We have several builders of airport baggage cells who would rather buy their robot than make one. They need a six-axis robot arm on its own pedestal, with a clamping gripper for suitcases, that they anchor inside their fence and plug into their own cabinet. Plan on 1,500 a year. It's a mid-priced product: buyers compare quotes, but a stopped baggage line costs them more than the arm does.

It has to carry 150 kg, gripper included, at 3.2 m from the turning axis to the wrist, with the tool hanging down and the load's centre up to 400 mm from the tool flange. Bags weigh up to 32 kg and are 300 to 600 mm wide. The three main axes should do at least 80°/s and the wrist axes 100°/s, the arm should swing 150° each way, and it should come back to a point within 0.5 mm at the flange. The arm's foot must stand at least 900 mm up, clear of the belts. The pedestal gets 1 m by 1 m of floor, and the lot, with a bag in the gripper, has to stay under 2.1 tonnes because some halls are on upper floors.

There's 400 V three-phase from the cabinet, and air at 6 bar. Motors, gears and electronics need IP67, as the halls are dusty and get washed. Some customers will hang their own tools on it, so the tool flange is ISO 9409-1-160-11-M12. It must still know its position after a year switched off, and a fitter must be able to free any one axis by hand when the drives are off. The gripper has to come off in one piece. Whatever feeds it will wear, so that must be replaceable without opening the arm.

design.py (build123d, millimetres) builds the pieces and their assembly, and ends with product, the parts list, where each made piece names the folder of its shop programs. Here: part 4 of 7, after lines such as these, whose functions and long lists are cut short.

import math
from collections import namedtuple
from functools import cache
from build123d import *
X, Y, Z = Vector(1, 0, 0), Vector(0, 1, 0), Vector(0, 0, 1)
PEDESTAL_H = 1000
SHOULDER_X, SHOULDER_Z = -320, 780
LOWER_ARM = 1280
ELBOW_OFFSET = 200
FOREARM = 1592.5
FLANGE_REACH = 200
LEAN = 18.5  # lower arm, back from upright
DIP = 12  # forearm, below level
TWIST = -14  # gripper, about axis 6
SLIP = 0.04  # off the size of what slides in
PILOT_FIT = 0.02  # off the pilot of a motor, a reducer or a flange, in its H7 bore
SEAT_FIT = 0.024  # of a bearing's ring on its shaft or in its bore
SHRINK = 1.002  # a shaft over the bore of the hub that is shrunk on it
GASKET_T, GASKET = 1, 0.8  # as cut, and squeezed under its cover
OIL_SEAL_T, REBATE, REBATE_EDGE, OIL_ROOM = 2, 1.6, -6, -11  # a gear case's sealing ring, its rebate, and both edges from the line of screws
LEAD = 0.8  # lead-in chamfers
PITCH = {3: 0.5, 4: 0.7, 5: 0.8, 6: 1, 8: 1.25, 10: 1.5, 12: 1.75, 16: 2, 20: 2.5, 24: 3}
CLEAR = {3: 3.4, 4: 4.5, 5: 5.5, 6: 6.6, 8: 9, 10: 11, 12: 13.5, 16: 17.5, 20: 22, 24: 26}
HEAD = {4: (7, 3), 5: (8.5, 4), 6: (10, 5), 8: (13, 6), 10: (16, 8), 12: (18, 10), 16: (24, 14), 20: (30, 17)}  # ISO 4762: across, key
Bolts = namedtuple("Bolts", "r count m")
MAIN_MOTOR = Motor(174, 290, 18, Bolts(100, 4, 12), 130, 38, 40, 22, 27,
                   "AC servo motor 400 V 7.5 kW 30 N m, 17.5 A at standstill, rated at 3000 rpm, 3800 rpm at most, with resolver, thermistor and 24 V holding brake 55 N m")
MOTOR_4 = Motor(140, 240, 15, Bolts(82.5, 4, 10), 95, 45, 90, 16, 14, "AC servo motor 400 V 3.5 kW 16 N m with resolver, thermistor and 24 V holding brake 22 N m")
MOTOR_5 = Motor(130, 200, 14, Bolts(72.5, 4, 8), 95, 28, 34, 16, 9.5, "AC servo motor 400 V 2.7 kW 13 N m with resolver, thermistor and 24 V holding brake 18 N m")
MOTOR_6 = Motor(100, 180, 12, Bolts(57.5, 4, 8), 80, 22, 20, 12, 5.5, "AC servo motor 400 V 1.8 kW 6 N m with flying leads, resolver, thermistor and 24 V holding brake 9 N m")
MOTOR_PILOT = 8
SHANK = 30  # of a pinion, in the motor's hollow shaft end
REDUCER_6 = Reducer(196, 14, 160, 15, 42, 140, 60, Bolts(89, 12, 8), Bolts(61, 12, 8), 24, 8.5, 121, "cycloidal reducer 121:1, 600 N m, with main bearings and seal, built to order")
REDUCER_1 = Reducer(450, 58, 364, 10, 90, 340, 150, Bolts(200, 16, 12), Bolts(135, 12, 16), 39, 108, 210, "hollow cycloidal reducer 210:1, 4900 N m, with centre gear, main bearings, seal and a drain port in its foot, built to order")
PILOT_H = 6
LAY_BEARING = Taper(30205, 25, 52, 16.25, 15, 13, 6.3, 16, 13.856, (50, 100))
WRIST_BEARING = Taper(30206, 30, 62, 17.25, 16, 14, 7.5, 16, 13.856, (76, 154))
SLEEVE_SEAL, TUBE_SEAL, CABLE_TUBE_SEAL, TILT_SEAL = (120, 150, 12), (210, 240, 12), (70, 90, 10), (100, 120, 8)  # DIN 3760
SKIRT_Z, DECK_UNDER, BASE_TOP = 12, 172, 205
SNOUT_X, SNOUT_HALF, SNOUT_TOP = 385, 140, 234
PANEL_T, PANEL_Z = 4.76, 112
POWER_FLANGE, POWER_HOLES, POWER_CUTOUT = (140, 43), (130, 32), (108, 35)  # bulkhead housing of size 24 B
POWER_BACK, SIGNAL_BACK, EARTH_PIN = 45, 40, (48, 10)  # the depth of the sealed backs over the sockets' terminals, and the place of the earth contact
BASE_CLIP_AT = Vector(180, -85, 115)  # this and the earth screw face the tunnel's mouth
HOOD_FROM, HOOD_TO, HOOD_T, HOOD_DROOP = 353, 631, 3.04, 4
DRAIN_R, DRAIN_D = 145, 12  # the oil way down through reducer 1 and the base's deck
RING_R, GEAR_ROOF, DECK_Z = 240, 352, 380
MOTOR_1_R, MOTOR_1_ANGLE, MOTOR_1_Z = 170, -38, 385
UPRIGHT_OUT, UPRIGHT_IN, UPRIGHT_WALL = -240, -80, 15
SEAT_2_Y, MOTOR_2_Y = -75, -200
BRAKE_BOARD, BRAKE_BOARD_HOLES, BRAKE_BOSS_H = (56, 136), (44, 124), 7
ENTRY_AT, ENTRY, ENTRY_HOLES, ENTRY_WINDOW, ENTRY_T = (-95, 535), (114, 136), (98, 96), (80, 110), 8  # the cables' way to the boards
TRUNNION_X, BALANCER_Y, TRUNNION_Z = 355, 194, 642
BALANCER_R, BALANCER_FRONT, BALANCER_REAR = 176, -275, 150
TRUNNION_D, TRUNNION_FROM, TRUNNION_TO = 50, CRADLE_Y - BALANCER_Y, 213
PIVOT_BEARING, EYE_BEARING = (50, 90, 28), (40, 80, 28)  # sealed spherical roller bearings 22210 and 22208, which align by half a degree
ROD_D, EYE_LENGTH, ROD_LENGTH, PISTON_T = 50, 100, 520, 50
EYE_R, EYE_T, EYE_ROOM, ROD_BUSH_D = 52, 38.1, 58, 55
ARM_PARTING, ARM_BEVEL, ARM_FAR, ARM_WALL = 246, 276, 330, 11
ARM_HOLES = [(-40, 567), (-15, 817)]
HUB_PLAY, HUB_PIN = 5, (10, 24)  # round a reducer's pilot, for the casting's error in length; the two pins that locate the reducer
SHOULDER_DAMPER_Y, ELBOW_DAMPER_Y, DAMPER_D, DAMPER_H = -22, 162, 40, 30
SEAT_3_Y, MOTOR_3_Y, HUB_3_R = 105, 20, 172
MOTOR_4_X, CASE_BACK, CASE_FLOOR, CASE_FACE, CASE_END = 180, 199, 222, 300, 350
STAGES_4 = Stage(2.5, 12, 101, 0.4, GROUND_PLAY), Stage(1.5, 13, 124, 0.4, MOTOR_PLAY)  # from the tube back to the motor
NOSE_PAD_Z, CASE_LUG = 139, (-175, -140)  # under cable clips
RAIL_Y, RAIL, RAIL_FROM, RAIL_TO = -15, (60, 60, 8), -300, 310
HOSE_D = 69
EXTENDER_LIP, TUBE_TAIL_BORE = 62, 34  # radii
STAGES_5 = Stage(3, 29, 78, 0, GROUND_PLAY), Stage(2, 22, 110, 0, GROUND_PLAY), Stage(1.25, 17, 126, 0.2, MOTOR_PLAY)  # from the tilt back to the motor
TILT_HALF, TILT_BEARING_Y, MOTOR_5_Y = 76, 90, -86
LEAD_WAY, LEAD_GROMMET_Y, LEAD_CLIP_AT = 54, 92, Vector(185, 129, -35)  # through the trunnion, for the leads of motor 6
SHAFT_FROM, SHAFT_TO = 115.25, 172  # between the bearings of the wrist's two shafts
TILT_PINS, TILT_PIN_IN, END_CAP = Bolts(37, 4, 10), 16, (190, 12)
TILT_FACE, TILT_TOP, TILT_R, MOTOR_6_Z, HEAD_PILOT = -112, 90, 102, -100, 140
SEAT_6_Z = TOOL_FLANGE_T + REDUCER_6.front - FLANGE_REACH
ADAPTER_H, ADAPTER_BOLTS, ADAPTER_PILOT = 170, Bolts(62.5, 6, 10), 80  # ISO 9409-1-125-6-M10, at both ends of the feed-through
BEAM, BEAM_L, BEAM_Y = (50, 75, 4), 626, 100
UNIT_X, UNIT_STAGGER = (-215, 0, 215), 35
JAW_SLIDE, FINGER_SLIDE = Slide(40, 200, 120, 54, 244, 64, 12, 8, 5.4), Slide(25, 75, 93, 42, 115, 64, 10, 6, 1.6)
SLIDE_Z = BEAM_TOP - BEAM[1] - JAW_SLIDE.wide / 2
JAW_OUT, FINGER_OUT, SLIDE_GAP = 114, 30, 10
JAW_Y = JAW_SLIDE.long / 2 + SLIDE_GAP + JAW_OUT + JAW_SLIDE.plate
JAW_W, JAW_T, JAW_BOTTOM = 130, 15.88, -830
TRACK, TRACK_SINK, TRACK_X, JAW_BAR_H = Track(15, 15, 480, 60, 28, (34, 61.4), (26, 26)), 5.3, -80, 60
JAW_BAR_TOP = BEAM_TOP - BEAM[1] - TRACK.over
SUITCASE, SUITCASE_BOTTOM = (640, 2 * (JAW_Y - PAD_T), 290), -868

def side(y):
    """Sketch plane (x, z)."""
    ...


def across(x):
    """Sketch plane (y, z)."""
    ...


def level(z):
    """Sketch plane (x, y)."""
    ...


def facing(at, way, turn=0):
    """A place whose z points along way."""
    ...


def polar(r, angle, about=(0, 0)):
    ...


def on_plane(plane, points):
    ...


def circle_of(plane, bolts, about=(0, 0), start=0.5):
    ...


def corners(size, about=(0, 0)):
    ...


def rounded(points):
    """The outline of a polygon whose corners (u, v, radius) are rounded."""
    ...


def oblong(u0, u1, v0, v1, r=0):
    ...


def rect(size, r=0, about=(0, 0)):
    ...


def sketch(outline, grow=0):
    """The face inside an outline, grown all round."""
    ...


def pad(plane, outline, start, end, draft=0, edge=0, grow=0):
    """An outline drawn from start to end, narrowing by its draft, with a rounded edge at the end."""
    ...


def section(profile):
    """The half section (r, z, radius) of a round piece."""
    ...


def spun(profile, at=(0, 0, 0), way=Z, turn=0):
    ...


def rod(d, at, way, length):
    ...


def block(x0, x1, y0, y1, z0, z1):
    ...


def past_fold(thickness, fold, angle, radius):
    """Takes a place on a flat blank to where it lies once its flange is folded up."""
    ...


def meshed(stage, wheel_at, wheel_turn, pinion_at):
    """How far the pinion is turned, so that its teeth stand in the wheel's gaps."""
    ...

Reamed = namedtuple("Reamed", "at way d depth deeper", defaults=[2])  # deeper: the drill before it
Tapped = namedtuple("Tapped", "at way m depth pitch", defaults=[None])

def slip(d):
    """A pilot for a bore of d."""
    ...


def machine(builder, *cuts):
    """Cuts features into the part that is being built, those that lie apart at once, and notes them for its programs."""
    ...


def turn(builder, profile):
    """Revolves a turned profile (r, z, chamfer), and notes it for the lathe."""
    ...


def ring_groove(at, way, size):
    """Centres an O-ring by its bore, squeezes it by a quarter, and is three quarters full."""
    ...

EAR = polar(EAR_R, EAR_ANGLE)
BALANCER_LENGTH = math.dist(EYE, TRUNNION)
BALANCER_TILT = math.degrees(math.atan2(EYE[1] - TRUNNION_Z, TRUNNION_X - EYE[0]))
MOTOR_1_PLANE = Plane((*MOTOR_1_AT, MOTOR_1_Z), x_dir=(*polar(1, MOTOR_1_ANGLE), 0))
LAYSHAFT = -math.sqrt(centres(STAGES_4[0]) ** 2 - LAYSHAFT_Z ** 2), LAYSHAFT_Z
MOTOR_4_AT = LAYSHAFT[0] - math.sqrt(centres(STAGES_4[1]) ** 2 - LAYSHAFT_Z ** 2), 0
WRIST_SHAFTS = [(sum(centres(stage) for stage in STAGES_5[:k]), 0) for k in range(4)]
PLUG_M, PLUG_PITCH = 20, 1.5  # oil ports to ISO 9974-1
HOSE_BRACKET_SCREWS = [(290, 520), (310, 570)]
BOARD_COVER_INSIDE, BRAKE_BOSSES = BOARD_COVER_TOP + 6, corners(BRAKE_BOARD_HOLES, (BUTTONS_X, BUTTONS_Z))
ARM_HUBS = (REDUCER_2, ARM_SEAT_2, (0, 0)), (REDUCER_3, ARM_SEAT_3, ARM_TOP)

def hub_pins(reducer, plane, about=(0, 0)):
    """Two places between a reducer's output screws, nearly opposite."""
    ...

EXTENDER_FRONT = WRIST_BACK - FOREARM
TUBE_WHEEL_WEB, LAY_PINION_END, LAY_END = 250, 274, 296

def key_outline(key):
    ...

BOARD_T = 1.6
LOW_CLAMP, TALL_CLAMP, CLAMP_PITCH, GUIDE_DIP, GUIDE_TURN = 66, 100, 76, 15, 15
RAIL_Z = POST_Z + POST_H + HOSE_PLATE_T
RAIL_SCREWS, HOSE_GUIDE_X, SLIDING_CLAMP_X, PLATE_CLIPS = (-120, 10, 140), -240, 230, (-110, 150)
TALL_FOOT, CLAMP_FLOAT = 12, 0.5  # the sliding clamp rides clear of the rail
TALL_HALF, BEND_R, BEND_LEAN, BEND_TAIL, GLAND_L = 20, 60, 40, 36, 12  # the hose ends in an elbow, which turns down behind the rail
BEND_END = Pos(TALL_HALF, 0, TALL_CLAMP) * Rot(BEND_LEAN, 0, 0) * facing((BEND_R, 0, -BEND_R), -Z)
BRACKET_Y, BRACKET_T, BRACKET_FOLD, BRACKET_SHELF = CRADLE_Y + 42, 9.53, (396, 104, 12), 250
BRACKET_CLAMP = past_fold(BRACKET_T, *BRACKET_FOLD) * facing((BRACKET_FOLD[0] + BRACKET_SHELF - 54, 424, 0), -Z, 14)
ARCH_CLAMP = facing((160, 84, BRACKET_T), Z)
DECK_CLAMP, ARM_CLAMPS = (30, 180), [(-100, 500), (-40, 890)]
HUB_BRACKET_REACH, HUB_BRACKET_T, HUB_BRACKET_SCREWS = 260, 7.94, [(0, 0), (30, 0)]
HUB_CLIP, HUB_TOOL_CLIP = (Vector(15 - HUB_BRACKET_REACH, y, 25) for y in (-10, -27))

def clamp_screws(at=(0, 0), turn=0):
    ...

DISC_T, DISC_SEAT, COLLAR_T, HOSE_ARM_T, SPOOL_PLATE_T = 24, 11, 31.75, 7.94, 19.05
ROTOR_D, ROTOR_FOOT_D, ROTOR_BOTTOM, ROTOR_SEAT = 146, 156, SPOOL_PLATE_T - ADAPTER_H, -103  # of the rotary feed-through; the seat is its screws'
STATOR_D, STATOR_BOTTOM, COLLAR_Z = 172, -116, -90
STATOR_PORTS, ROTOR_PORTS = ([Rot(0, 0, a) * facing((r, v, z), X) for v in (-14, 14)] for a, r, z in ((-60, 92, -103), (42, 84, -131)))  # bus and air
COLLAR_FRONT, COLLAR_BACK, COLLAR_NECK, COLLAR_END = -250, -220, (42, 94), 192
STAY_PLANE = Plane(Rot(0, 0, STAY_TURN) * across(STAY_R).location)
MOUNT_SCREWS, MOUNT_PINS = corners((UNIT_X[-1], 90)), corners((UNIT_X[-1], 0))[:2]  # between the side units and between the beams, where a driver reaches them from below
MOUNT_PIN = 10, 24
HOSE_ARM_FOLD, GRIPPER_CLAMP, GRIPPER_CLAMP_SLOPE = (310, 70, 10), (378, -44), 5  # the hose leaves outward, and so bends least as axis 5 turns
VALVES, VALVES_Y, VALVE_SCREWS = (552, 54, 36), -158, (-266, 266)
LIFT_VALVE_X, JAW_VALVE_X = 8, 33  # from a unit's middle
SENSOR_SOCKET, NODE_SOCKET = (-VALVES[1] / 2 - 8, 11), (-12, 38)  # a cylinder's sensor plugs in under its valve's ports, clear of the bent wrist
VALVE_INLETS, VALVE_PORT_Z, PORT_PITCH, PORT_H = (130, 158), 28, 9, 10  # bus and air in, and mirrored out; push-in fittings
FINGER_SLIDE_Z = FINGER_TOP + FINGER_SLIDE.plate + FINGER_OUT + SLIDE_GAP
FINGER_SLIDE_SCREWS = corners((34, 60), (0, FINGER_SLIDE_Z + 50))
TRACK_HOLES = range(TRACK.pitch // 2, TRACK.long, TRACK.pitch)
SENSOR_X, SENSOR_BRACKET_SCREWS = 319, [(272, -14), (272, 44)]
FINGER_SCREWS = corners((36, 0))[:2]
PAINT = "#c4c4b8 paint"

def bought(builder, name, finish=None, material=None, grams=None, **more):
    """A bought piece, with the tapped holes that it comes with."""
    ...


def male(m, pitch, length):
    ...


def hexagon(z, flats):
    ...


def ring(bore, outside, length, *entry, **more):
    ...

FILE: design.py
def diamond_pin(d, length, shank):
    """Clocks a joint face that a pilot or a dowel centres: its head is relieved along x."""
    tight, head = (d + SEAT_FIT) / 2, (d - SLIP) / 2
    with BuildPart() as part:
        turn(part, [(0, 0), (tight, 0, LEAD), (tight, shank), (head, shank), (head, length, LEAD), (0, length)])
        add([pad(level, rounded([(way * x * d, y * d) for x, y in ((0.1, -0.55), (0.6, -0.55), (0.6, 0.55), (0.1, 0.55), (0.38, 0))]), shank, length) for way in (-1, 1)], mode=Mode.SUBTRACT)
    return bought(part, f"diamond locating pin {d} x {length}", "ground steel", "hardened shaft steel")


def dowel(d, length):
    return ring(0, d, length, f"ISO2338 {d}x{length}")


SPRING_PIN_D = 10  # nominal diameter: that of the drilled hole
SPRING_PIN_L = 60  # length
SPRING_PIN_WALL = 2  # wall thickness
SPRING_PIN_CHAMFER = 2.2  # length of the tapered ends
SPRING_PIN_SLOT = 1.2  # slot width, fitted


def make_spring_pin_pin():
    with BuildPart() as pin:
        with Locations((0, 0, -SPRING_PIN_L / 2)):
            Cylinder(SPRING_PIN_D / 2, SPRING_PIN_L)
            chamfer(pin.edges().filter_by(GeomType.CIRCLE), SPRING_PIN_CHAMFER, 0.5 * SPRING_PIN_WALL)
            Cylinder(SPRING_PIN_D / 2 - SPRING_PIN_WALL, SPRING_PIN_L, mode=Mode.SUBTRACT)
        with Locations((0, -SPRING_PIN_D / 2, -SPRING_PIN_L / 2)):
            Box(SPRING_PIN_SLOT, SPRING_PIN_D, SPRING_PIN_L, mode=Mode.SUBTRACT)
    return pin.part


def spring_pin():
    pin = make_spring_pin_pin()
    pin.notes = dict(entry=dict(bought="slotted spring pin ISO 8752 10 x 60, heavy duty, 70.16 kN", material="spring steel", finish="blackened steel", grams=21.99))
    return pin

def rod_bush():
    with BuildPart() as part:
        turn(part, [(ROD_D / 2 + SLIP, -2.5, 1), (32.5, -2.5), (32.5, 0), (ROD_BUSH_D / 2, 0), (ROD_BUSH_D / 2, 30, 0.6), (ROD_D / 2 + SLIP, 30)])
    return bought(part, "flanged composite bush 50 x 55 x 32.5, flange 65", "bronze", "phosphor bronze", 120)


def end_cap():
    r, w = END_CAP[0] / 2, END_CAP[1]
    with BuildPart() as part:
        turn(part, [(0, w - 2.5), (r - 3, w - 2.5), (r - 3, 0), (r, 0, 0.8), (r, w, 0.8), (0, w)])
    return bought(part, "bore end cap {} x {}, nbr on steel".format(*END_CAP), "black rubber", "rubber NBR", 290)


def damper():
    with BuildPart() as part:
        turn(part, [(0, -20), (4, -20, 0.6), (4, 0), (DAMPER_D / 2, 0), (DAMPER_D / 2, DAMPER_H, 3), (0, DAMPER_H)])
    return bought(part, f"polyurethane stop buffer {DAMPER_D} x {DAMPER_H} with steel plate and stud M8", PAINT, grams=70, threads=male(8, PITCH[8], 20))


def stud(m, length):
    with BuildPart() as part:
        turn(part, [(0, -length), (m / 2, -length, 0.6), (m / 2, 0, 0.6), (0, 0)])
    return bought(part, f"ROD M{m}x{length}")


def o_ring_size(spigot):
    cord = 3 if spigot > 140 else 2
    return spigot - 1.6 * cord, cord


def o_ring_groove(spigot, z):
    """The points of a spigot's profile round the groove of its O-ring, with z rising."""
    root, cord = o_ring_size(spigot)
    return [(d / 2, z + way * 0.65 * cord) for d, way in ((slip(spigot), -1), (root, -1), (root, 1), (slip(spigot), 1))]


def o_ring(bore, cord):
    with BuildPart() as part:
        Torus((bore + cord) / 2, cord / 2)
    return bought(part, f"ORING {bore:g}x{cord}", "black rubber", "rubber NBR")


def spigot_ring(spigot):
    return o_ring(*o_ring_size(spigot))


def lip_seal(size, kind="A"):
    r, outside, w = size[0] / 2, size[1] / 2, size[2]
    with BuildPart() as part:
        turn(part, [(r + 2.5, 0), (outside, 0, 0.8), (outside, w, 0.8), (outside - 3, w), (outside - 3, 3), (r + 4.5, 3), (r + 4, w - 1), (r + 2, w - 1), (r, w - 3), (r, w - 4)])
    return bought(part, "rotary shaft seal {} x {} x {}, type {}, nbr".format(*size, kind), "black rubber", "rubber NBR", size[1] * w // 14)


def taper_rollers(b):
    """How far the rollers lean from the shaft, their own taper, the height at which all cones meet, and from there to a roller's middle."""
    mean, angle = (b.bore + b.od) / 4, math.radians(b.angle)
    lean = angle
    for _ in range(8):
        lean = angle - math.atan(b.roller / 2 * math.sin(lean) / mean)
    return lean, angle - lean, b.wide - 0.53 * b.cone - mean / math.tan(lean), mean / math.sin(lean)


def taper_cup(b):
    apex, slope = taper_rollers(b)[2], math.tan(math.radians(b.angle))
    with BuildPart() as part:
        revolve(section([(0.04 - apex * slope, 0), (b.od / 2, 0, 1), (b.od / 2, b.cup), (0.04 + (b.cup - apex) * slope, b.cup)]), Axis.Z)
    return bought(part, f"taper roller bearing {b.name}, {b.bore} x {b.od} x {b.wide}", "ground steel", "bearing steel 100Cr6", b.grams[0])


def taper_cone(b):
    """The inner ring with its cage of rollers."""
    lean, half, apex, middle = taper_rollers(b)
    low, high, long, rib = b.wide - 0.87 * b.cone, b.wide - 0.19 * b.cone, 0.68 * b.cone, 0.12 * b.roller
    small, large = ((z - apex) * math.tan(lean - half) + 0.05 for z in (low, high))
    cage = [((b.bore + b.od) / 4 + 0.2 * b.roller + way * 0.41 * b.cone * math.tan(lean), (low + high) / 2 + way * 0.41 * b.cone) for way in (-1, 1)]
    with BuildPart() as part:
        revolve(section(cage + [(r - rib, z) for r, z in cage[::-1]]), Axis.Z)
        with Locations(*[Rot(0, 0, 360 * k / b.count) * Pos(0, 0, apex) * Rot(0, math.degrees(lean), 0) * Pos(0, 0, middle) for k in range(b.count)]):
            Cone((middle - long / 2) * math.tan(half), (middle + long / 2) * math.tan(half), long)
        revolve(section([(b.bore / 2, b.wide - b.cone), (small + rib, b.wide - b.cone), (small + rib, low), (small, low), (large, high), (large + 0.35 * b.roller, high), (large + 0.35 * b.roller, b.wide),
                         (b.bore / 2, b.wide, 1)]), Axis.Z)
    return bought(part, f"taper roller bearing {b.name}, {b.bore} x {b.od} x {b.wide}", "ground steel", "bearing steel 100Cr6 ring and rollers, pressed steel cage", b.grams[1])


def spherical_ring(size, outer):
    bore, outside, wide = size
    land, race, row = bore / 2 + 4, outside / 2 - 4, wide / 2 - 3
    with BuildPart() as part:
        if outer:
            turn(part, [(land + 0.03, 0.5 - wide / 2), (race - 1, 0.5 - wide / 2), (race - 1, -wide / 2), (outside / 2, -wide / 2, 1), (outside / 2, wide / 2, 1),
                        (race - 1, wide / 2), (race - 1, wide / 2 - 0.5), (land + 0.03, wide / 2 - 0.5)])
            add(Solid.make_sphere(race + 0.02) & rod(outside, Z * (-row - 1), Z, 2 * row + 2), mode=Mode.SUBTRACT)
        else:
            add([Solid.make_sphere(race) & rod(outside, Z * -row, Z, 2 * row), rod(2 * land, Z * -wide / 2, Z, wide)])
            Hole(bore / 2)
    return bought(part, "sealed spherical roller bearing 222{:02d}, {} x {} x {}".format(bore // 5, *size), "ground steel", "bearing steel 100Cr6", (3 if outer else 4.5) * outside)


def parallel_key(key):
    with BuildPart() as part:
        extrude(across(key.shaft / 2 - key.sunk) * sketch(key_outline(key)), key.high, dir=X)
    return bought(part, f"parallel key DIN6885 A {key.wide} x {key.high} x {key.long}, steel C45", "steel", "steel C45", round(key.wide * key.high * key.long * 0.007))


@cache
def oil_plug(finish="blackened steel"):
    with BuildPart() as part:
        turn(part, [(0, -14), (PLUG_M / 2, -14, 1), (PLUG_M / 2, 0), (13, 0), (13, 5, 0.5), (0, 5)])
        extrude(hexagon(5, 10), 7.5, dir=-Z, mode=Mode.SUBTRACT)
    return bought(part, "port plug ISO 9974-4 M20x1.5, steel, with captive sealing ring, hexagon socket 10", finish, "mild steel S235", 42, threads=male(PLUG_M, PLUG_PITCH, 14))


@cache
def standoff(m, length):
    with BuildPart() as part:
        turn(part, [(0, -2 * m), (m / 2, -2 * m, 0.3), (m / 2, 0), (0, 0)])
        extrude(hexagon(0, {3: 5.5, 6: 10}[m]), length, dir=Z)
        machine(part, Tapped([Z * length], -Z, m, 2 * m))
    piece = bought(part, f"male-female hexagon standoff M{m} x {length} + {2 * m}, brass", "nickel", "brass C360")
    piece.notes["entry"]["threads"] += male(m, PITCH[m], 2 * m)
    return piece


def motor_inside(m):
    """Radius of the air gap, and where rotor, brake and resolver begin and end behind the flange."""
    return round(0.28 * m.square), *[(-round(a * m.length), -round(b * m.length)) for a, b in ((0.6, 0.11), (0.78, 0.66), (0.9, 0.83))]


def motor_sockets(m):
    """Mouths of the power and the resolver socket, and the way that they face. Motors in the open have a third for the brake, as a plug's gland seals one cable."""
    if m is MOTOR_4:
        return [(Vector(x, 0, -m.length - 12), -Z) for x in (-20, 8, 28)]
    if m is MOTOR_5:
        return [(Vector(m.square / 2, y, 26 - m.length), X) for y in (-17, 17)]
    return [(Vector(m.square / 2 + 12, y, 26 - m.length), X) for y in (-20, 8, 28)]


@cache
def motor_stator(m):
    gap, *rooms = motor_inside(m)
    half, waist, lid = m.square / 2, (m.bolts.r - HEAD[m.bolts.m][0] / 2 - 4) * math.sqrt(2), round(0.18 * m.length)

    def octagon(reach, r):
        return rounded([(*list(Vector(u, v).rotate(Axis.Z, a))[:2], r) for a in (0, 90, 180, 270) for u, v in ((half, reach - half), (reach - half, half))])

    with BuildPart() as part:
        turn(part, [(0, 0), (slip(m.spigot) / 2, 0), *o_ring_groove(m.spigot, 4), (slip(m.spigot) / 2, MOTOR_PILOT, LEAD), (0, MOTOR_PILOT)])
        add([pad(level, octagon((m.bolts.r + m.bolts.m + 1) * math.sqrt(2), 4), 0, -m.flange), pad(level, octagon(waist, 6), -m.flange, lid - m.length, grow=-1.5)])
        add([pad(level, octagon(waist, 6), -m.flange, -2 * m.flange), pad(level, octagon(waist, 6), -2 * m.flange - 2, rooms[0][0] - 8), pad(level, octagon(waist, 6), rooms[0][0] - 10, lid + 2 - m.length)])
        add(pad(level, octagon(waist, 6), lid - m.length, -m.length, edge=4))
        add([rod(9, at, Z, 4) for at in circle_of(level(-m.length), Bolts(0.8 * half, 4, 5))], mode=Mode.SUBTRACT)  # the lid's screws
        if m is MAIN_MOTOR:  # flutes along the four sides
            add([Rot(0, 0, a) * block(half - 1.5, half, v - 2.5, v + 2.5, lid - m.length, -2 * m.flange - 1) for a in (0, 90, 180, 270) for v in (-20, 0, 20)], mode=Mode.SUBTRACT)
        if m in (MAIN_MOTOR, MOTOR_4):
            add([rod(d, at, -way, 14) for d, (at, way) in zip((26, 15, 11), motor_sockets(m))])
        add([rod(m.shaft + 0.06, Z * MOTOR_PILOT, -Z, MOTOR_PILOT - rooms[2][0] + 2), *[rod(2 * r, Z * a, Z, b - a) for r, (a, b) in zip((gap + 0.5, gap + 8, gap - 6), rooms)]], mode=Mode.SUBTRACT)
        add([rod(CLEAR[m.bolts.m], at, -Z, m.flange) for at in circle_of(Plane.XY, m.bolts)], mode=Mode.SUBTRACT)
        machine(part, Tapped([Z * -m.length], Z, 6, 12.5))
    return bought(part, m.name, PAINT, "aluminium", round(630 * m.kg))


@cache
def motor_rotor(m):
    gap, (a, b), _, (end, _) = motor_inside(m)
    r = m.shaft / 2
    with BuildPart() as part:
        turn(part, [(0, end), (r, end), (r, a + 0.1), (r + 6, a + 0.1), (r + 6, a + 4), (gap - 0.5, a + 4), (gap - 0.5, b - 4), (r + 6, b - 4), (r + 6, b - 0.1), (r, b - 0.1), (r, m.out, 0.5),
                    (m.socket / 2, m.out, 0.3), (m.socket / 2, m.out - SHANK - 2), (0, m.out - SHANK - 2)])
    return bought(part, m.name, "steel", "steel C45", round(270 * m.kg))


@cache
def motor_brake(m):
    gap, _, (a, b), _ = motor_inside(m)
    with BuildPart() as part:
        turn(part, [(m.shaft / 2 + 1, a), (gap + 8, a), (gap + 8, b), (m.shaft / 2 + 1, b)])
    return bought(part, m.name, "blackened steel", "steel C45", round(90 * m.kg))


@cache
def motor_resolver(m):
    gap, _, _, (a, b) = motor_inside(m)
    with BuildPart() as part:
        turn(part, [(m.shaft / 2 + 1, a), (gap - 6, a), (gap - 6, b), (m.shaft / 2 + 1, b)])
    return bought(part, m.name, "copper", "copper", round(10 * m.kg))


def reducer_case(u):
    r, inner = slip(u.body) / 2, u.output / 2 + 0.03
    with BuildPart() as part:
        turn(part, [(inner, -u.spigot), (r, -u.spigot, 1), *o_ring_groove(u.body, -7), (r, 0), (u.flange / 2, 0, 0.5), (u.flange / 2, u.thick, 1), (r, u.thick), (r, u.front - 8, 3), (inner, u.front - 8),
                    (inner, u.front - 25), (inner - 12, u.front - 25), (inner - 12, 12 - u.spigot), (inner, 12 - u.spigot)])
        add([rod(CLEAR[u.bolts.m], at, Z, u.thick) for at in circle_of(Plane.XY, u.bolts)], mode=Mode.SUBTRACT)
    return bought(part, u.name, PAINT, "ductile iron", round(370 * u.kg))


def reducer_carrier(u):
    r, pilot, bore = u.output / 2, slip(u.pilot) / 2, u.gear / 2 + 1
    with BuildPart() as part:
        turn(part, [(bore, 2 - u.spigot), (r, 2 - u.spigot), (r, 11.97 - u.spigot), (r - 12, 11.97 - u.spigot), (r - 12, u.front - 24.97), (r, u.front - 24.97), (r, u.front, 1), (pilot, u.front),
                    (pilot, u.front + PILOT_H, LEAD), (0, u.front + PILOT_H), (0, u.front - 10), (bore, u.front - 10)])
        machine(part, Tapped(circle_of(level(u.front), u.out_bolts), -Z, u.out_bolts.m, 2 * u.out_bolts.m + 1))
        if u is not REDUCER_6:
            machine(part, Reamed(hub_pins(u, level(u.front)), -Z, HUB_PIN[0], HUB_PIN[1] / 2 + 2))
    return bought(part, u.name, "steel", "ductile iron", round(610 * u.kg))


def input_gear(u, motor, length):
    """Its shank is chilled and shrunk into the motor's warmed shaft, whose end lies on z = 0."""
    r = motor.socket * SHRINK / 2
    with BuildPart() as part:
        turn(part, [(0, -SHANK), (r, -SHANK, LEAD), (r, 0), (r + 4, 0), (r + 4, length - 28), (u.gear / 2, length - 26), (u.gear / 2, length, 1), (0, length)])
    return bought(part, u.name, "ground steel", "case-hardening steel 16MnCr5")


CENTRE_HUB = 64, 80, 55  # bore and outside radius, and foot, of the centre gear's hub


def reducer_1_case():
    u = REDUCER_1
    r, pilot, inner = u.flange / 2, slip(u.body) / 2, u.output / 2 + 0.03
    with BuildPart() as part:
        turn(part, [(inner, 4), (r, 4, 2), (r, 58), (r - 2, 60), (r, 62), (r, u.front, 1), (pilot, u.front), *o_ring_groove(u.body, u.front + 5), (pilot, u.front + u.spigot, 1), (inner, u.front + u.spigot),
                    (inner, 70), (inner - 12, 70), (inner - 12, 25), (inner, 25)])
        add([rod(d, at, Z, h) for at in circle_of(Plane.XY, u.bolts) for d, h in ((CLEAR[12], u.front), (20, u.front - u.thick))], mode=Mode.SUBTRACT)
    return bought(part, u.name, PAINT, "ductile iron", round(420 * u.kg))


def reducer_1_carrier():
    u = REDUCER_1
    r, pilot, bore = u.output / 2, slip(u.pilot) / 2, SLEEVE_SEAL[0] / 2
    with BuildPart() as part:
        turn(part, [(bore - 5, -PILOT_H, 3), (pilot, -PILOT_H, LEAD), (pilot, 0), (r, 0, 1), (r, 24.97), (r - 12, 24.97), (r - 12, 70.03), (r, 70.03), (r, 96), *[(CENTRE_HUB[1] + 0.03 + out, z) for out, z in ((0, 96), (0, 85.03), (8, 85.03), (8, CENTRE_HUB[2]))],
                    (bore, CENTRE_HUB[2], LEAD), (bore, SLEEVE_Z - BASE_TOP), (bore - 5, SLEEVE_Z - BASE_TOP)])
        machine(part, Tapped(circle_of(Plane.XY, u.out_bolts), Z, 16, 32))
        add(rod(DRAIN_D, Y * DRAIN_R, Z, u.front + u.spigot), mode=Mode.SUBTRACT)  # drains the cycloid stage and the main bearings
    return bought(part, u.name, "steel", "ductile iron", round(490 * u.kg))


def reducer_1_centre_gear():
    bore, hub, foot = CENTRE_HUB
    r = MOTOR_1_R - REDUCER_1.gear / 2 - 0.5
    with BuildPart() as part:
        turn(part, [(bore, foot + 0.03), (hub + 8, foot + 0.03), (hub + 8, 85), (hub, 85), (hub, 112), (r - 16, 112), (r - 16, 104), (r, 104, 1), (r, 128, 1), (r - 16, 128), (r - 16, 122), (bore, 122)])
    return bought(part, REDUCER_1.name, "ground steel", "case-hardening steel 16MnCr5", round(85 * REDUCER_1.kg))


SLEEVE_Z = 230


def power_socket():
    with BuildPart() as part:
        add([pad(level, rect(POWER_FLANGE, 5), 0, 4), pad(level, rect((120, POWER_FLANGE[1]), 5), 4, 28), pad(level, rect(POWER_CUTOUT, 3), 0, -8, grow=-0.5)])
        add([pad(level, rect(POWER_CUTOUT, 3), 14, 29), *[rod(CLEAR[4], (*p, 0), Z, 4) for p in corners(POWER_HOLES)]], mode=Mode.SUBTRACT)
    return bought(part, "heavy-duty panel socket size 24 B with flange seal and a clamp for each cable's screen, 24 poles in modules and earth, 690 V 40 A", "grey paint", "aluminium", 260)


def panel_socket(name, finish):
    with BuildPart() as part:
        turn(part, [(0, -12), (10, -12, 1), (10, 0), (11.5, 0), (11.5, 26, 1), (9, 26), (9, 12), (0, 12)])
        extrude(hexagon(0, 26), 6, dir=Z)
    return bought(part, name, finish, "brass C360", 70, threads=male(20, 1.5, 12))


def power_socket_back():
    """The socket's screws draw it against the connector plate."""
    with BuildPart() as part:
        add([pad(level, rect(POWER_FLANGE, 5), 0, -14), pad(level, rect((120, POWER_FLANGE[1]), 5), -14, -POWER_BACK, edge=3)])
        add(pad(level, rect(POWER_CUTOUT, 3), 0, 3 - POWER_BACK), mode=Mode.SUBTRACT)
        for d, at in ((POWER_BUNDLE_D, (0, 0)), (EARTH_WIRE_D, EARTH_PIN)):
            add(rod(d + 6, (*at, -POWER_BACK), -Z, 12))
            add(rod(d, (*at, 3 - POWER_BACK), -Z, 15), mode=Mode.SUBTRACT)
        machine(part, Tapped(on_plane(level(0), corners(POWER_HOLES)), -Z, 4, 9))
    return bought(part, "rear housing size 24 B with face seal and two potting collars, filled with silicone gel round terminals and cables, IP67", "grey plastic", "PA6-GF30", 240)


def signal_socket_back():
    """It is also the socket's lock nut."""
    with BuildPart() as part:
        extrude(hexagon(0, 26), 6, dir=Z)
        Hole(10)
        turn(part, [(10, 6), (12.5, 6), (12.5, SIGNAL_BACK, 2), (SIGNAL_BUNDLE_D / 2, SIGNAL_BACK), (SIGNAL_BUNDLE_D / 2, SIGNAL_BACK - 6), (10, SIGNAL_BACK - 6)])
    return bought(part, "potting back shell M20x1.5 with face seal, 26 across flats, filled with silicone gel round pins and cables, IP67", "nickel", "brass C360",
                  threads=[dict(male=False, d=20, pitch=1.5, to=[0, 0, 10], **{"from": [0, 0, 0]})])


def socket_nut():
    with BuildPart() as part:
        extrude(hexagon(0, 26), 6, dir=Z)
        Hole(10)
    return bought(part, "lock nut M20x1.5, brass, 26 across flats", "nickel", "brass C360", threads=[dict(male=False, d=20, pitch=1.5, to=[0, 0, 6], **{"from": [0, 0, 0]})])


def cable_entry():
    with BuildPart() as part:
        add([pad(level, rect(ENTRY, 10), 0, ENTRY_T, edge=2), rod(BOARD_BUNDLE_D + 22, Vector(), Z, POTTED)])
        add([rod(BOARD_BUNDLE_D, Vector(), Z, POTTED), *[rod(CLEAR[5], (*p, 0), Z, ENTRY_T) for p in corners(ENTRY_HOLES)]], mode=Mode.SUBTRACT)
    return bought(part, f"split cable entry plate with face seal and a potting collar, filled with silicone between the single cables of a bundle of {BOARD_BUNDLE_D}", "black plastic", "PA6")


def cable_guide():
    """Sits in the extender's lip, seals the wrist from the forearm, and keeps the twisting harness off the castings."""
    r, bore = EXTENDER_LIP + 1, BRANCH_D / 2
    with BuildPart() as part:
        turn(part, [(bore, 12 - POTTED, 2), (bore + 11, 12 - POTTED), (bore + 11, 0), (r, 0), (r, 12, 2), (bore, 12, 2)])
    return bought(part, f"slit rubber grommet {2 * r} x 12 with a potting collar, filled with silicone between the single cables of a bundle of {BRANCH_D}", "black rubber", "rubber NBR")


def lead_grommet():
    """Holds the leads of motor 6 on the tilting side of axis 5."""
    r = LEAD_WAY / 2 + 0.5
    with BuildPart() as part:
        turn(part, [(LEADS_D / 2, 0, 2), (r, 0, 2), (r, 12), (LEADS_D / 2, 12, 2)])
    return bought(part, f"slit rubber grommet {2 * r:g} x 12, clamping a bundle of {LEADS_D}", "black rubber", "rubber NBR")


def battery():
    with BuildPart() as part:
        add([pad(level, oblong(-41, 41, -8, 8, 4), 0, 3), pad(level, oblong(-28, 28, -17, 17, 3), 0, 20, edge=2)])
        add([rod(CLEAR[4], (x, 0, 0), Z, 3) for x in (-35, 35)], mode=Mode.SUBTRACT)
    return bought(part, "back-up battery 3.6 V 4.8 Ah, primary lithium cells with protection, in its holder", "blue plastic", "ABS", 60)


def conduit_ring(height, half, foot, bore=HOSE_D, way=X):
    add(spun([(0, -half), (46, -half, 5), (53, 0, 1.5 * half), (46, half, 5), (0, half)], Z * height, way))
    add([pad(level, oblong(-48, 48, -26, 26, 6), 0, foot), block(-22, 22, -22, 22, foot, height - 36)])
    add([rod(bore, Z * height - way * 50, way, 100), *[rod(CLEAR[8], (*p, 0), Z, foot) for p in clamp_screws()]], mode=Mode.SUBTRACT)


def hose_clamp():
    with BuildPart() as part:
        conduit_ring(LOW_CLAMP, 27, 10)
    return bought(part, "hinged conduit clamp for conduit 52, with foot", "black plastic", "PA6", 240)


def hose_guide():
    with BuildPart() as part:
        conduit_ring(TALL_CLAMP, 16, TALL_FOOT, HOSE_D + 13, X.rotate(Axis.Y, GUIDE_DIP).rotate(Axis.Z, GUIDE_TURN))
    return bought(part, "hinged conduit sliding ring for conduit 52, with foot", "black plastic", "PA6", 240)


def end_clamp():
    with BuildPart() as part:
        conduit_ring(TALL_CLAMP, TALL_HALF, TALL_FOOT)
        with BuildSketch(Plane(BEND_END)):
            Circle(HOSE_D / 2 + 3)
            Circle(HOSE_D / 2 - 1, mode=Mode.SUBTRACT)
        revolve(axis=Axis(Z * TALL_CLAMP + X * TALL_HALF - Z.rotate(Axis.X, BEND_LEAN) * BEND_R, -Y.rotate(Axis.X, BEND_LEAN)), revolution_arc=90)
        add(BEND_END * spun([(HOSE_D / 2 - 1, 0), (HOSE_D / 2 + 3, 0), (HOSE_D / 2 + 3, BEND_TAIL, 8), (16, BEND_TAIL), (16, BEND_TAIL + GLAND_L, 2), (BRANCH_D / 2, BEND_TAIL + GLAND_L),
                             (BRANCH_D / 2, BEND_TAIL - 5), (HOSE_D / 2 - 1, BEND_TAIL - 5, 6)]))
    return bought(part, "conduit end clamp for conduit 52, with foot, clip-on 90 degree elbow and cable gland", "black plastic", "PA6", 400)


def slide_name(s):
    return f"guided air cylinder {s.bore} x {s.stroke}, ball bushes, with IP67 position sensor, {round(0.15 * math.pi * s.bore ** 2)} N at 6 bar"


def slide_rods(s):
    return [(x, 16 if s.bore > 30 else 12) for x in (-s.rods / 2, 0, s.rods / 2)]


def slide_ports(s):
    """The place of a cylinder's two air fittings, which stand side by side along its x."""
    return facing((50 if s is JAW_SLIDE else 13, 0, -s.long), -Z, 90)


def slide_sensor(s):
    """Where the sensor's lead leaves its slot."""
    return facing((s.wide / 2 - 7, s.thick / 2 - 6, -s.long), -Z)


def slide_body(s):
    """Its front face lies on z = 0, and its rods stand side by side along x."""
    with BuildPart() as part:
        add(pad(level, oblong(-s.wide / 2, s.wide / 2, -s.thick / 2, s.thick / 2, 3), 0, -s.long))
        add([rod(d + 0.06, X * x, -Z, s.long - 10 * (x == 0)) for x, d in slide_rods(s)] + [rod(s.bore, Z * -16, -Z, s.stroke + 12)], mode=Mode.SUBTRACT)
        add([rod(d + 8, (x, 0, -s.long), Z, 30) for x, d in slide_rods(s)[::2]], mode=Mode.SUBTRACT)
        add([slide_ports(s) * rod(8, X * (way * PORT_PITCH / 2), Z, PORT_H) for way in (-1, 1)])
        if s is JAW_SLIDE:
            add([rod(7, (x, way * 18, -s.long), Z, 12) for x in (-52, 0) for way in (-1, 1)], mode=Mode.SUBTRACT)
            machine(part, Tapped([Vector(s.wide / 2, 0, way * BEAM_Y - s.long / 2) for way in (-1, 1)], -X, 8, 14))
        else:
            add([rod(CLEAR[5], (x, -s.thick, FINGER_SLIDE_Z - z), Y, 2 * s.thick) for x, z in FINGER_SLIDE_SCREWS], mode=Mode.SUBTRACT)
    return bought(part, slide_name(s), "anodised aluminium", "aluminium", round(620 * s.kg))


def slide_yoke(s):
    """Piston, rods and front plate, drawn in."""
    face = SLIDE_GAP + s.plate
    with BuildPart() as part:
        add(pad(level, oblong(1 - s.wide / 2, s.wide / 2 - 1, 4 - s.thick / 2, s.thick / 2 - 4, 3), SLIDE_GAP, face))
        add([rod(d, (x, 0, SLIDE_GAP), -Z, SLIDE_GAP + s.stroke + 28 + 10 * (x != 0)) for x, d in slide_rods(s)] + [rod(s.bore - 0.06, Z * (-16 - s.stroke), -Z, 12)])
        machine(part, Tapped(on_plane(level(face), corners((104, 28)) if s is JAW_SLIDE else FINGER_SCREWS), -Z, s.m, s.plate))
    return bought(part, slide_name(s), "chrome", "steel C45", round(380 * s.kg))


TRACK_NAME = f"profile rail and carriage 15, standard, {TRACK.long} long, 11.4 kN"


def track_section(play=0):
    w, waist, h = TRACK.wide / 2 + play, 5.5 + play, TRACK.high + play
    half = [(w, -play), (w, 6.8 + play), (waist, 8.7 + play), (waist, 10.2 - play), (w, 12 - play), (w, h - 0.8), (w - 0.8, h)]
    return sketch(rounded(half + [(-u, v) for u, v in half[::-1]]))


def track_rail():
    with BuildPart() as part:
        extrude(across(0) * track_section(), TRACK.long, dir=X)
        with Locations(*[(x, 0, TRACK.high) for x in TRACK_HOLES]):
            CounterBoreHole(CLEAR[4] / 2, 3.75, TRACK_SINK)
    return bought(part, TRACK_NAME, "ground steel", "bearing steel 100Cr6", round(1.45 * TRACK.long))


def track_carriage():
    wide, long = TRACK.block
    with BuildPart() as part:
        extrude(across(-long / 2) * (sketch(oblong(-wide / 2, wide / 2, 4.3, TRACK.over, 1)) - track_section(SLIP)).face(), long, dir=X)
        machine(part, Tapped(on_plane(level(TRACK.over), corners(TRACK.holes)), -Z, 4, 5))
    return bought(part, TRACK_NAME, "steel", "bearing steel 100Cr6", 180)


def valve_terminal():
    l, w, h = VALVES
    valves, supplies = [x + u for x in UNIT_X for u in (LIFT_VALVE_X, JAW_VALVE_X)], [way * sum(VALVE_INLETS) / 2 for way in (-1, 1)]
    with BuildPart() as part:
        add([block(-l / 2, l / 2, -w / 2, w / 2, 0, 20), *[block(x - 10, x + 10, 2 - w / 2, w / 2 - 2, 20, h) for x in valves], *[rod(8, (x, *SENSOR_SOCKET), Y, 8) for x in valves]])
        add([rod(8, (x + way * PORT_PITCH / 2, 2 - w / 2, VALVE_PORT_Z), -Y, PORT_H) for x in valves for way in (-1, 1)])
        add([block(x - 25, x + 25, 2 - w / 2, w / 2 - 2, 20, h) for x in supplies])
        add([rod(8, (x, *NODE_SOCKET), -Z, 8) for x in supplies] + [rod(15, (way * x, w / 2 - 2, VALVE_PORT_Z), Y, PORT_H) for x in VALVE_INLETS for way in (-1, 1)])
        add([rod(CLEAR[6], X * x, Z, 20) for x in VALVE_SCREWS], mode=Mode.SUBTRACT)
    return bought(part, "valve terminal with six 5/2 solenoid valves 24 V 1 W, regulators, pilot check valves, silencers, pressure sensor, bus node with eight sensor inputs, and caps for spare ports, IP67", "dark grey plastic", "aluminium", 1600)


FEED_THROUGH = "rotary feed-through for a robot flange ISO 9409-1-125-6-M10, 2500 N m, one air way 10 bar, slip rings 5 x 2 A 60 V, IP67"


def feed_through_rotor():
    """Carries the gripper."""
    r, foot, pilot, neck = ROTOR_D / 2, ROTOR_FOOT_D / 2, slip(ADAPTER_PILOT) / 2, STATOR_BOTTOM - 0.1
    with BuildPart() as part:
        turn(part, [(30, ROTOR_BOTTOM - PILOT_H), (pilot, ROTOR_BOTTOM - PILOT_H, LEAD), (pilot, ROTOR_BOTTOM), (foot, ROTOR_BOTTOM, 1), (foot, neck), (r, neck), (r, -DISC_T - 4), (foot, -DISC_T - 4), (foot, -DISC_T, 1),
                    (ADAPTER_PILOT / 2, -DISC_T, LEAD), (ADAPTER_PILOT / 2, ROTOR_BOTTOM + 10), (30, ROTOR_BOTTOM + 10)])
        add([port * rod(15, Vector(), -Z, 12) for port in ROTOR_PORTS])
        add([rod(d, at, way, 110) for at in circle_of(level(ROTOR_SEAT), ADAPTER_BOLTS, start=0) for d, way in ((CLEAR[10], Z), (18, -Z))], mode=Mode.SUBTRACT)
        machine(part, Tapped(circle_of(level(ROTOR_BOTTOM), ADAPTER_BOLTS), Z, 10, 24))
    return bought(part, FEED_THROUGH, "anodised aluminium", "aluminium", 4300)


def feed_through_stator():
    r, bore, top = (STATOR_D - PILOT_FIT) / 2, ROTOR_D / 2 + SLIP, -DISC_T - 4.1
    with BuildPart() as part:
        turn(part, [(bore, STATOR_BOTTOM), (r + 2, STATOR_BOTTOM, 1), (r + 2, COLLAR_Z), (r, COLLAR_Z), (r, top, 1.5), (bore, top)])
        add([port * rod(15, Vector(), -Z, 10) for port in STATOR_PORTS])
    return bought(part, FEED_THROUGH, "#55565a paint", "aluminium", 1500)


def bag_sensor(sensor):
    """Stands on z = 0, and looks along -y, down past the bag's end."""
    *size, deep = sensor.size
    with BuildPart() as part:
        add(pad(level, rect(size, 8), 0, deep, edge=4))
        add(pad(side, rect(sensor.window, 5, (0, deep / 2 - 1)), -size[1] / 2, 1.5 - size[1] / 2), mode=Mode.SUBTRACT)
        add(pad(level, rect([v - 28 for v in size], 6), deep, deep - 3), mode=Mode.SUBTRACT)
        machine(part, Tapped(on_plane(level(0), corners(sensor.screws)[:2]), Z, 5, 10))
    return bought(part, sensor.name, "black plastic", "aluminium", sensor.grams)


def suitcase():
    l, w, h = SUITCASE
    with BuildPart() as part:
        Box(l, w, h, align=(Align.CENTER, Align.CENTER, Align.MIN))
        fillet(part.edges(), 32)
        band = oblong(-l / 2, l / 2, -w / 2, w / 2, 32)
        add([pad(level, band, z, z + 10, grow=2) - pad(level, band, z, z + 10, grow=-5) for z in (50, 85, 195, 230)], mode=Mode.SUBTRACT)
        add([pad(level, band, h / 2 + v - 1.5, h / 2 + v + 1.5, grow=2) - pad(level, band, h / 2 + v - 1.5, h / 2 + v + 1.5, grow=-3) for v in (-22, 0, 22)], mode=Mode.SUBTRACT)  # the frames on which its halves shut
        add([rod(56, (l / 2 + 20, y - 20, z), Y, 40) for y in (65 - w / 2, w / 2 - 65) for z in (45, h - 45)])  # wheels
    return bought(part, "hard suitcase, packed", "#5c1620 plastic", "PC", 20000, prop=True)


# ================================================================ Where the harness and the hose are held
Clip = namedtuple("Clip", "owner at up along d raised", defaults=[0])  # at: its thread in the owner; d: of the bundle
CLIP_T, CLIP_POST = 2, 40
TRUNK_D, ARM_BUNDLE_D, BOARD_BUNDLE_D, BRANCH_D, LEADS_D = 34, 28, 24, 17, 12
POWER_BUNDLE_D, SIGNAL_BUNDLE_D, EARTH_WIRE_D = 31, 14, 5
POTTED = 22  # the length of a bundle that is sealed where it enters the board pocket and the wrist
REAR_EDGE = Vector(0.881, -0.056, 0.473).normalized()  # the upright's sloping back
HUB_BRACKETS = [Plane((0, ARM_FAR, z), x_dir=side(0).from_local_coords(polar(1, a)), z_dir=Y).location * Pos(HUB_BRACKET_REACH, 0) for z, a in ((0, 111), (LOWER_ARM, -93))]
CLIPS = {"base": Clip("base", BASE_CLIP_AT, X, -Y, TRUNK_D),
         "upright": Clip("frame", (-62, UPRIGHT_IN, 630), Y, Z, TRUNK_D, CLIP_POST),
         "back": Clip("frame", (-43.2, -200, 666.6), REAR_EDGE, Y - REAR_EDGE * REAR_EDGE.Y, BRANCH_D),
         "deck": Clip("frame", (-95, 190, DECK_Z), Z, Y, ARM_BUNDLE_D),
         **{name: Clip("hub bracket", (place * Pos(HUB_CLIP)).position, -Plane(place).x_dir, Y, ARM_BUNDLE_D) for name, place in zip(("shoulder", "elbow"), HUB_BRACKETS)},
         "tool": Clip("hub bracket", (HUB_BRACKETS[1] * Pos(HUB_TOOL_CLIP)).position, -Plane(HUB_BRACKETS[1]).x_dir, -Y, BRANCH_D),
         **{f"arm {k}": Clip("lower arm", (x, ARM_FAR - ARM_WALL, z), -Y, Z, ARM_BUNDLE_D, CLIP_POST) for k, (x, z) in enumerate(ARM_HOLES, 1)},
         "nose": Clip("arm housing", (-148, -20, NOSE_PAD_Z), Z, Y, ARM_BUNDLE_D),
         "plate 1": Clip("hose plate", (PLATE_CLIPS[0], 52, RAIL_Z), Z, X.rotate(Axis.Z, -60), BRANCH_D), "plate 2": Clip("hose plate", (PLATE_CLIPS[1], 56, RAIL_Z), Z, -X, BRANCH_D),
         "motor 3": Clip("motor 3", (0, MOTOR_3_Y - MAIN_MOTOR.length, -ELBOW_OFFSET), -Y, -X, BRANCH_D),
         "gear case": Clip("arm housing", (275, *CASE_LUG), -Z, X, BRANCH_D),
         "wrist": Clip("motor 5", (WRIST_SHAFTS[3][0], MOTOR_5_Y + MOTOR_5.length, 0), Y, X, BRANCH_D, CLIP_POST),
         "leads": Clip("wrist housing", LEAD_CLIP_AT, Y, X, LEADS_D, CLIP_POST)}


def clip_holes(owner):
    return [Tapped([Vector(clip.at)], -clip.up, 6, 14) for clip in CLIPS.values() if clip.owner == owner]


def clip_eye(d):
    """The middle of a clip's eye, from its screw."""
    return 0, d / 2 + 10, d / 2 + CLIP_T


def cable_clip(d):
    eye = Vector(clip_eye(d))
    with BuildPart() as part:
        add([rod(d + 2 * CLIP_T, eye - X * 7.5, X, 15), block(-7.5, 7.5, -8, eye.Y, 0, CLIP_T)])
        add([rod(d, eye - X * 8, X, 16), rod(CLEAR[6], Vector(), Z, CLIP_T)], mode=Mode.SUBTRACT)
    return bought(part, f"cushioned steel cable clamp for a bundle of {d}, one screw M6", "zinc steel", "mild steel S235")


FLOOR = Location()
BASE = Pos(0, 0, PEDESTAL_H)
ARM = BASE * Pos(SHOULDER_X, 0, SHOULDER_Z) * Rot(0, LEAN, 0)
BALANCER = BASE * Pos(TRUNNION_X, BALANCER_Y, TRUNNION_Z) * Rot(0, BALANCER_TILT, 0)
HOUSING = ARM * Pos(0, 0, LOWER_ARM) * Rot(0, -LEAN - DIP, 0) * Pos(0, 0, ELBOW_OFFSET)
WRIST = HOUSING * Pos(-FOREARM, 0, 0)
TILT = WRIST * Rot(0, DIP, 0)
STATOR = TILT * Pos(0, 0, -FLANGE_REACH)
TOOL = STATOR * Rot(0, 0, TWIST)
STAY, SENSORS = STATOR * STAY_PLANE.location, TOOL * across(SENSOR_X + HOOD_T).location
UNITS = [TOOL * Rot(0, 0, a) * Pos(x, 0, 0) for a in (0, 180) for x in UNIT_X]
OUTER_UNITS, MIDDLE_UNITS = (1, 3, 4, 6), (2, 5)
PANEL = BASE * across(SNOUT_X + GASKET).location * Pos(0, PANEL_Z)
BOARD_LID, CABLE_LID, TILT_LID = (link * Pos(way * GASKET) for link, way in ((BASE, -Y), (WRIST, Y), (TILT, Z)))
CABLE_ENTRY, CABLE_GUIDE = BASE * facing(side(UPRIGHT_IN).from_local_coords(ENTRY_AT), Y), HOUSING * facing(X * (EXTENDER_FRONT + 2), X)
SQUEEZED, REBATED = Pos(0, 0, (GASKET - GASKET_T) / 2), Pos(0, 0, -(REBATE + OIL_SEAL_T) / 2)
BRAKE_BOARD_Y, MEASURING_BOARD_Y = BOARD_COVER_INSIDE + BRAKE_BOSS_H + BOARD_T, UPRIGHT_IN - UPRIGHT_WALL - 10

LAY_TURN = meshed(STAGES_4[0], (0, 0), 0, LAYSHAFT)
SLOW_TURN = meshed(STAGES_5[0], WRIST_SHAFTS[0], -DIP, WRIST_SHAFTS[1])
FAST_TURN = meshed(STAGES_5[1], WRIST_SHAFTS[1], SLOW_TURN, WRIST_SHAFTS[2])
LAY = HOUSING * across(0).location * Pos(*LAYSHAFT) * Rot(0, 0, LAY_TURN)
SLOW, FAST = (WRIST * side(0).location * Pos(*at) * Rot(0, 0, a) for at, a in zip(WRIST_SHAFTS[1:], (SLOW_TURN, FAST_TURN)))
MOTORS = {1: (MAIN_MOTOR, "frame", BASE * MOTOR_1_PLANE.location * Rot(180, 0, 0) * Rot(0, 0, 90)),
          2: (MAIN_MOTOR, "frame", BASE * facing((SHOULDER_X, MOTOR_2_Y, SHOULDER_Z), Y)),
          3: (MAIN_MOTOR, "arm housing", HOUSING * facing((0, MOTOR_3_Y, -ELBOW_OFFSET), Y, 180)),
          4: (MOTOR_4, "arm housing", HOUSING * facing((MOTOR_4_X, *MOTOR_4_AT), X, 180)),
          5: (MOTOR_5, "forearm", WRIST * facing((WRIST_SHAFTS[3][0], MOTOR_5_Y, 0), -Y, 180)),
          6: (MOTOR_6, "tilt", TILT * facing(Z * MOTOR_6_Z, -Z, -90))}
SEATS = {1: BASE * Pos(0, 0, BASE_TOP), 2: BASE * facing((SHOULDER_X, SEAT_2_Y, SHOULDER_Z), Y), 3: HOUSING * facing((0, SEAT_3_Y, -ELBOW_OFFSET), Y), 6: TILT * facing(Z * SEAT_6_Z, -Z)}
CARRIERS = {"base": ("base", BASE), "frame": ("frame", BASE), "lower arm": ("lower arm", ARM), "hub bracket": ("lower arm", ARM), "arm housing": ("arm housing", HOUSING),
            "hose plate": ("arm housing", HOUSING), "motor 3": ("arm housing", HOUSING), "motor 5": ("forearm", WRIST), "wrist housing": ("forearm", WRIST)}
CLIP_PLACES = {name: CARRIERS[clip.owner][1] * Plane(clip.at, x_dir=clip.along, z_dir=clip.up).location * Pos(0, 0, clip.raised) for name, clip in CLIPS.items()}
CLIP_KINDS = {name: [key for key, clip in CLIPS.items() if clip.d == d] for name, d in (("Trunk clip", TRUNK_D), ("Arm clip", ARM_BUNDLE_D), ("Branch clip", BRANCH_D), ("Lead clip", LEADS_D))}
CLIP_KINDS = {"Clip post": [key for key, clip in CLIPS.items() if clip.raised]} | CLIP_KINDS | {"Clip screw": list(CLIPS)}
HOSE_ARM, HOSE_BRACKET = STATOR * side(COLLAR_BACK + HOSE_ARM_T).location, BASE * Plane((0, BRACKET_Y, HOSE_BRACKET_SCREWS[0][1]), x_dir=Z, z_dir=Y).location
LOW_CLAMPS = [("frame", BASE * facing((*DECK_CLAMP, DECK_Z), Z, 90)), ("frame", HOSE_BRACKET * BRACKET_CLAMP),
              *[("lower arm", ARM * facing(side(ARM_FAR).from_local_coords(at), Y, 90)) for at in ARM_CLAMPS],
              ("tilt", HOSE_ARM * past_fold(HOSE_ARM_T, *HOSE_ARM_FOLD) * facing((*GRIPPER_CLAMP, HOSE_ARM_T), Z, GRIPPER_CLAMP_SLOPE)), ("frame", HOSE_BRACKET * ARCH_CLAMP)]
RAIL_AXIS, LEAD_GROMMET = HOUSING * Pos(0, RAIL_Y, RAIL_Z + RAIL[1] / 2), TILT * facing(Y * LEAD_GROMMET_Y, Y)
HOSE_GUIDE, SLIDING_CLAMP = RAIL_AXIS * facing((HOSE_GUIDE_X, 0, RAIL[1] / 2), Z, 180), RAIL_AXIS * Pos(SLIDING_CLAMP_X, 0, RAIL[1] / 2 + CLAMP_FLOAT)
JAW_TRACK = Pos(TRACK_X, -JAW_Y, JAW_BAR_TOP) * Rot(0, 0, 90)
CARRIAGES = [JAW_TRACK * Pos(JAW_Y + way * BEAM_Y, 0) for way in (-1, 1)]
JAW_CYLINDER = Plane((-UNIT_STAGGER, -JAW_SLIDE.long / 2, SLIDE_Z), x_dir=Z, z_dir=-Y).location
FINGER_Y = -JAW_Y - JAW_T - FINGER_SLIDE.thick / 2
FINGER_CYLINDER = facing((0, FINGER_Y, FINGER_SLIDE_Z), -Z)
BODIES, COPIES, NOTES = {"base": []}, {}, {}


def on(body, name, piece, frame, places=(FLOOR,)):
    """Copies of a piece, at places in a link's frame, on the body that carries them."""
    NOTES[name] = piece.notes
    for place in places:
        COPIES.setdefault(name, []).append(f"{name}-{len(COPIES.get(name, [])) + 1}")
        BODIES.setdefault(body, []).append(COPIES[name][-1])
        yield frame * place * Part(piece.wrapped)


def seated(points, way):
    """Places whose z points along way."""
    return [facing(point, way) for point in points]


def second_pin(pins, way):
    """The place of the second of two pins; its x points to the first."""
    return Plane(pins[1], x_dir=pins[0] - pins[1], z_dir=way).location


def in_groove(at, way, size):
    """The place of an O-ring, halfway down its groove."""
    return facing(at + way * ring_groove(at, way, size).depth / 2, way)


def on_motors(axes, name, piece, place=FLOOR, turning=False):
    return [copy for k in axes for copy in on(f"rotor {k}" if turning else MOTORS[k][1], name, piece, MOTORS[k][2] * place)]


def motor_screws(k, piece):
    motor, body, place = MOTORS[k]
    return on(body, f"Motor {k} screw", piece, place, seated(circle_of(level(-motor.flange), motor.bolts), -Z))


def on_units(body, name, piece, places, only=None):
    return [copy for k, unit in enumerate(UNITS, 1) if not only or k in only for copy in on(body.format(k), name, piece, unit, places)]


def on_clips(name, piece, lift=0):
    return [copy for key in CLIP_KINDS[name] for copy in on(CARRIERS[CLIPS[key].owner][0], name, piece, CLIP_PLACES[key] * Pos(0, 0, lift))]


def on_clamps(clamps, name, piece, places=(FLOOR,)):
    return [copy for body, place in clamps for copy in on(body, name, piece, place, places)]


def point(frame, *at):
    return [round(v, 3) for v in (frame * Pos(*at)).position]


def heading(frame, way):
    return [round(v, 6) for v in (frame * Pos(Vector(way).normalized())).position - frame.position]


def put(frame, way, travel, *names):
    """A step of the assembly: pieces or single copies come from that way."""
    return {"put": [copy for name in names for copy in COPIES.get(name, [name])], "from": heading(frame, way), "travel": travel}


def led(frame, moves, *names):
    """A step whose pieces come by several straight moves, given from their place outward."""
    return {"put": put(frame, Z, 0, *names)["put"], "path": [[round(v * move.length, 3) for v in heading(frame, move)] for move in moves]}


def clip_steps(*keys, travel=60, aside=0):
    """A cable clip with its post and screw; aside: the step that takes the clip past an edge."""
    return [led(CLIP_PLACES[key], [Z * 20, Y * -aside, Z * travel] if aside and name.endswith("clip") else [Z * travel], f"{name}-{held.index(key) + 1}")
            for key in keys for name, held in CLIP_KINDS.items() if key in held]


def clamp_steps(k):
    """A hose clamp and its two screws."""
    place, copy = LOW_CLAMPS[k][1], COPIES["Hose clamp"][k]
    return [put(place, Z, 30, copy), put(place, Z, 180, *COPIES["Hose clamp screw"][2 * k:2 * k + 2])]


def group(name, first, *steps):
    return {"group": name, "steps": [{"put": put(FLOOR, Z, 0, *first)["put"]}, *steps]}


def motor_copies(k):
    size, n = ("Main motor", k) if k < 4 else (f"Motor {k}", 1)
    return [f"{size} {part}-{n}" for part in ("stator", "rotor", "brake", "resolver", "O-ring")]


def motor_steps(k, pinion, travel):
    """A motor gets its O-ring and pinion, goes on its pilot and is screwed down."""
    *unit, seal = motor_copies(k)
    place = MOTORS[k][2]
    return [group(f"motor {k}", unit, put(place, Z, 100, seal), put(place, Z, 60, pinion)), put(place, -Z, travel, f"@motor {k}"), put(place, -Z, 50, f"Motor {k} screw")]


if __name__ == "__main__":
    MAIN = 1, 2, 3
    BOTH = [facing(Vector(), Y), facing(Vector(), -Y)]
    PIVOTS = [p * Pos(0, 0, TRUNNION_FROM + PIVOT_BEARING[2] / 2) for p in BOTH]
    ROD = BALANCER * facing(X * (EYE_LENGTH - BALANCER_LENGTH), X)
    PIN = ARM * facing(side(BALANCER_Y).from_local_coords(EAR), Y)
    GUIDE = BALANCER * facing(X * (BALANCER_FRONT - 8), X)
    LAY_CUPS = [Pos(0, 0, CASE_FLOOR - LAY_BEARING.wide), facing(Z * (LAY_END + LAY_BEARING.wide), -Z)]
    WRIST_CUPS = [Pos(0, 0, SHAFT_FROM - WRIST_BEARING.wide), facing(Z * (SHAFT_TO + WRIST_BEARING.wide), -Z)]
    HUB_PINS = [hub_pins(reducer, side(y + HUB_PIN[1] / 2), about) for reducer, y, about in ARM_HUBS]
    GRIPPER_PINS = on_plane(level(MOUNT_PIN[1] / 2 - ADAPTER_H), MOUNT_PINS)
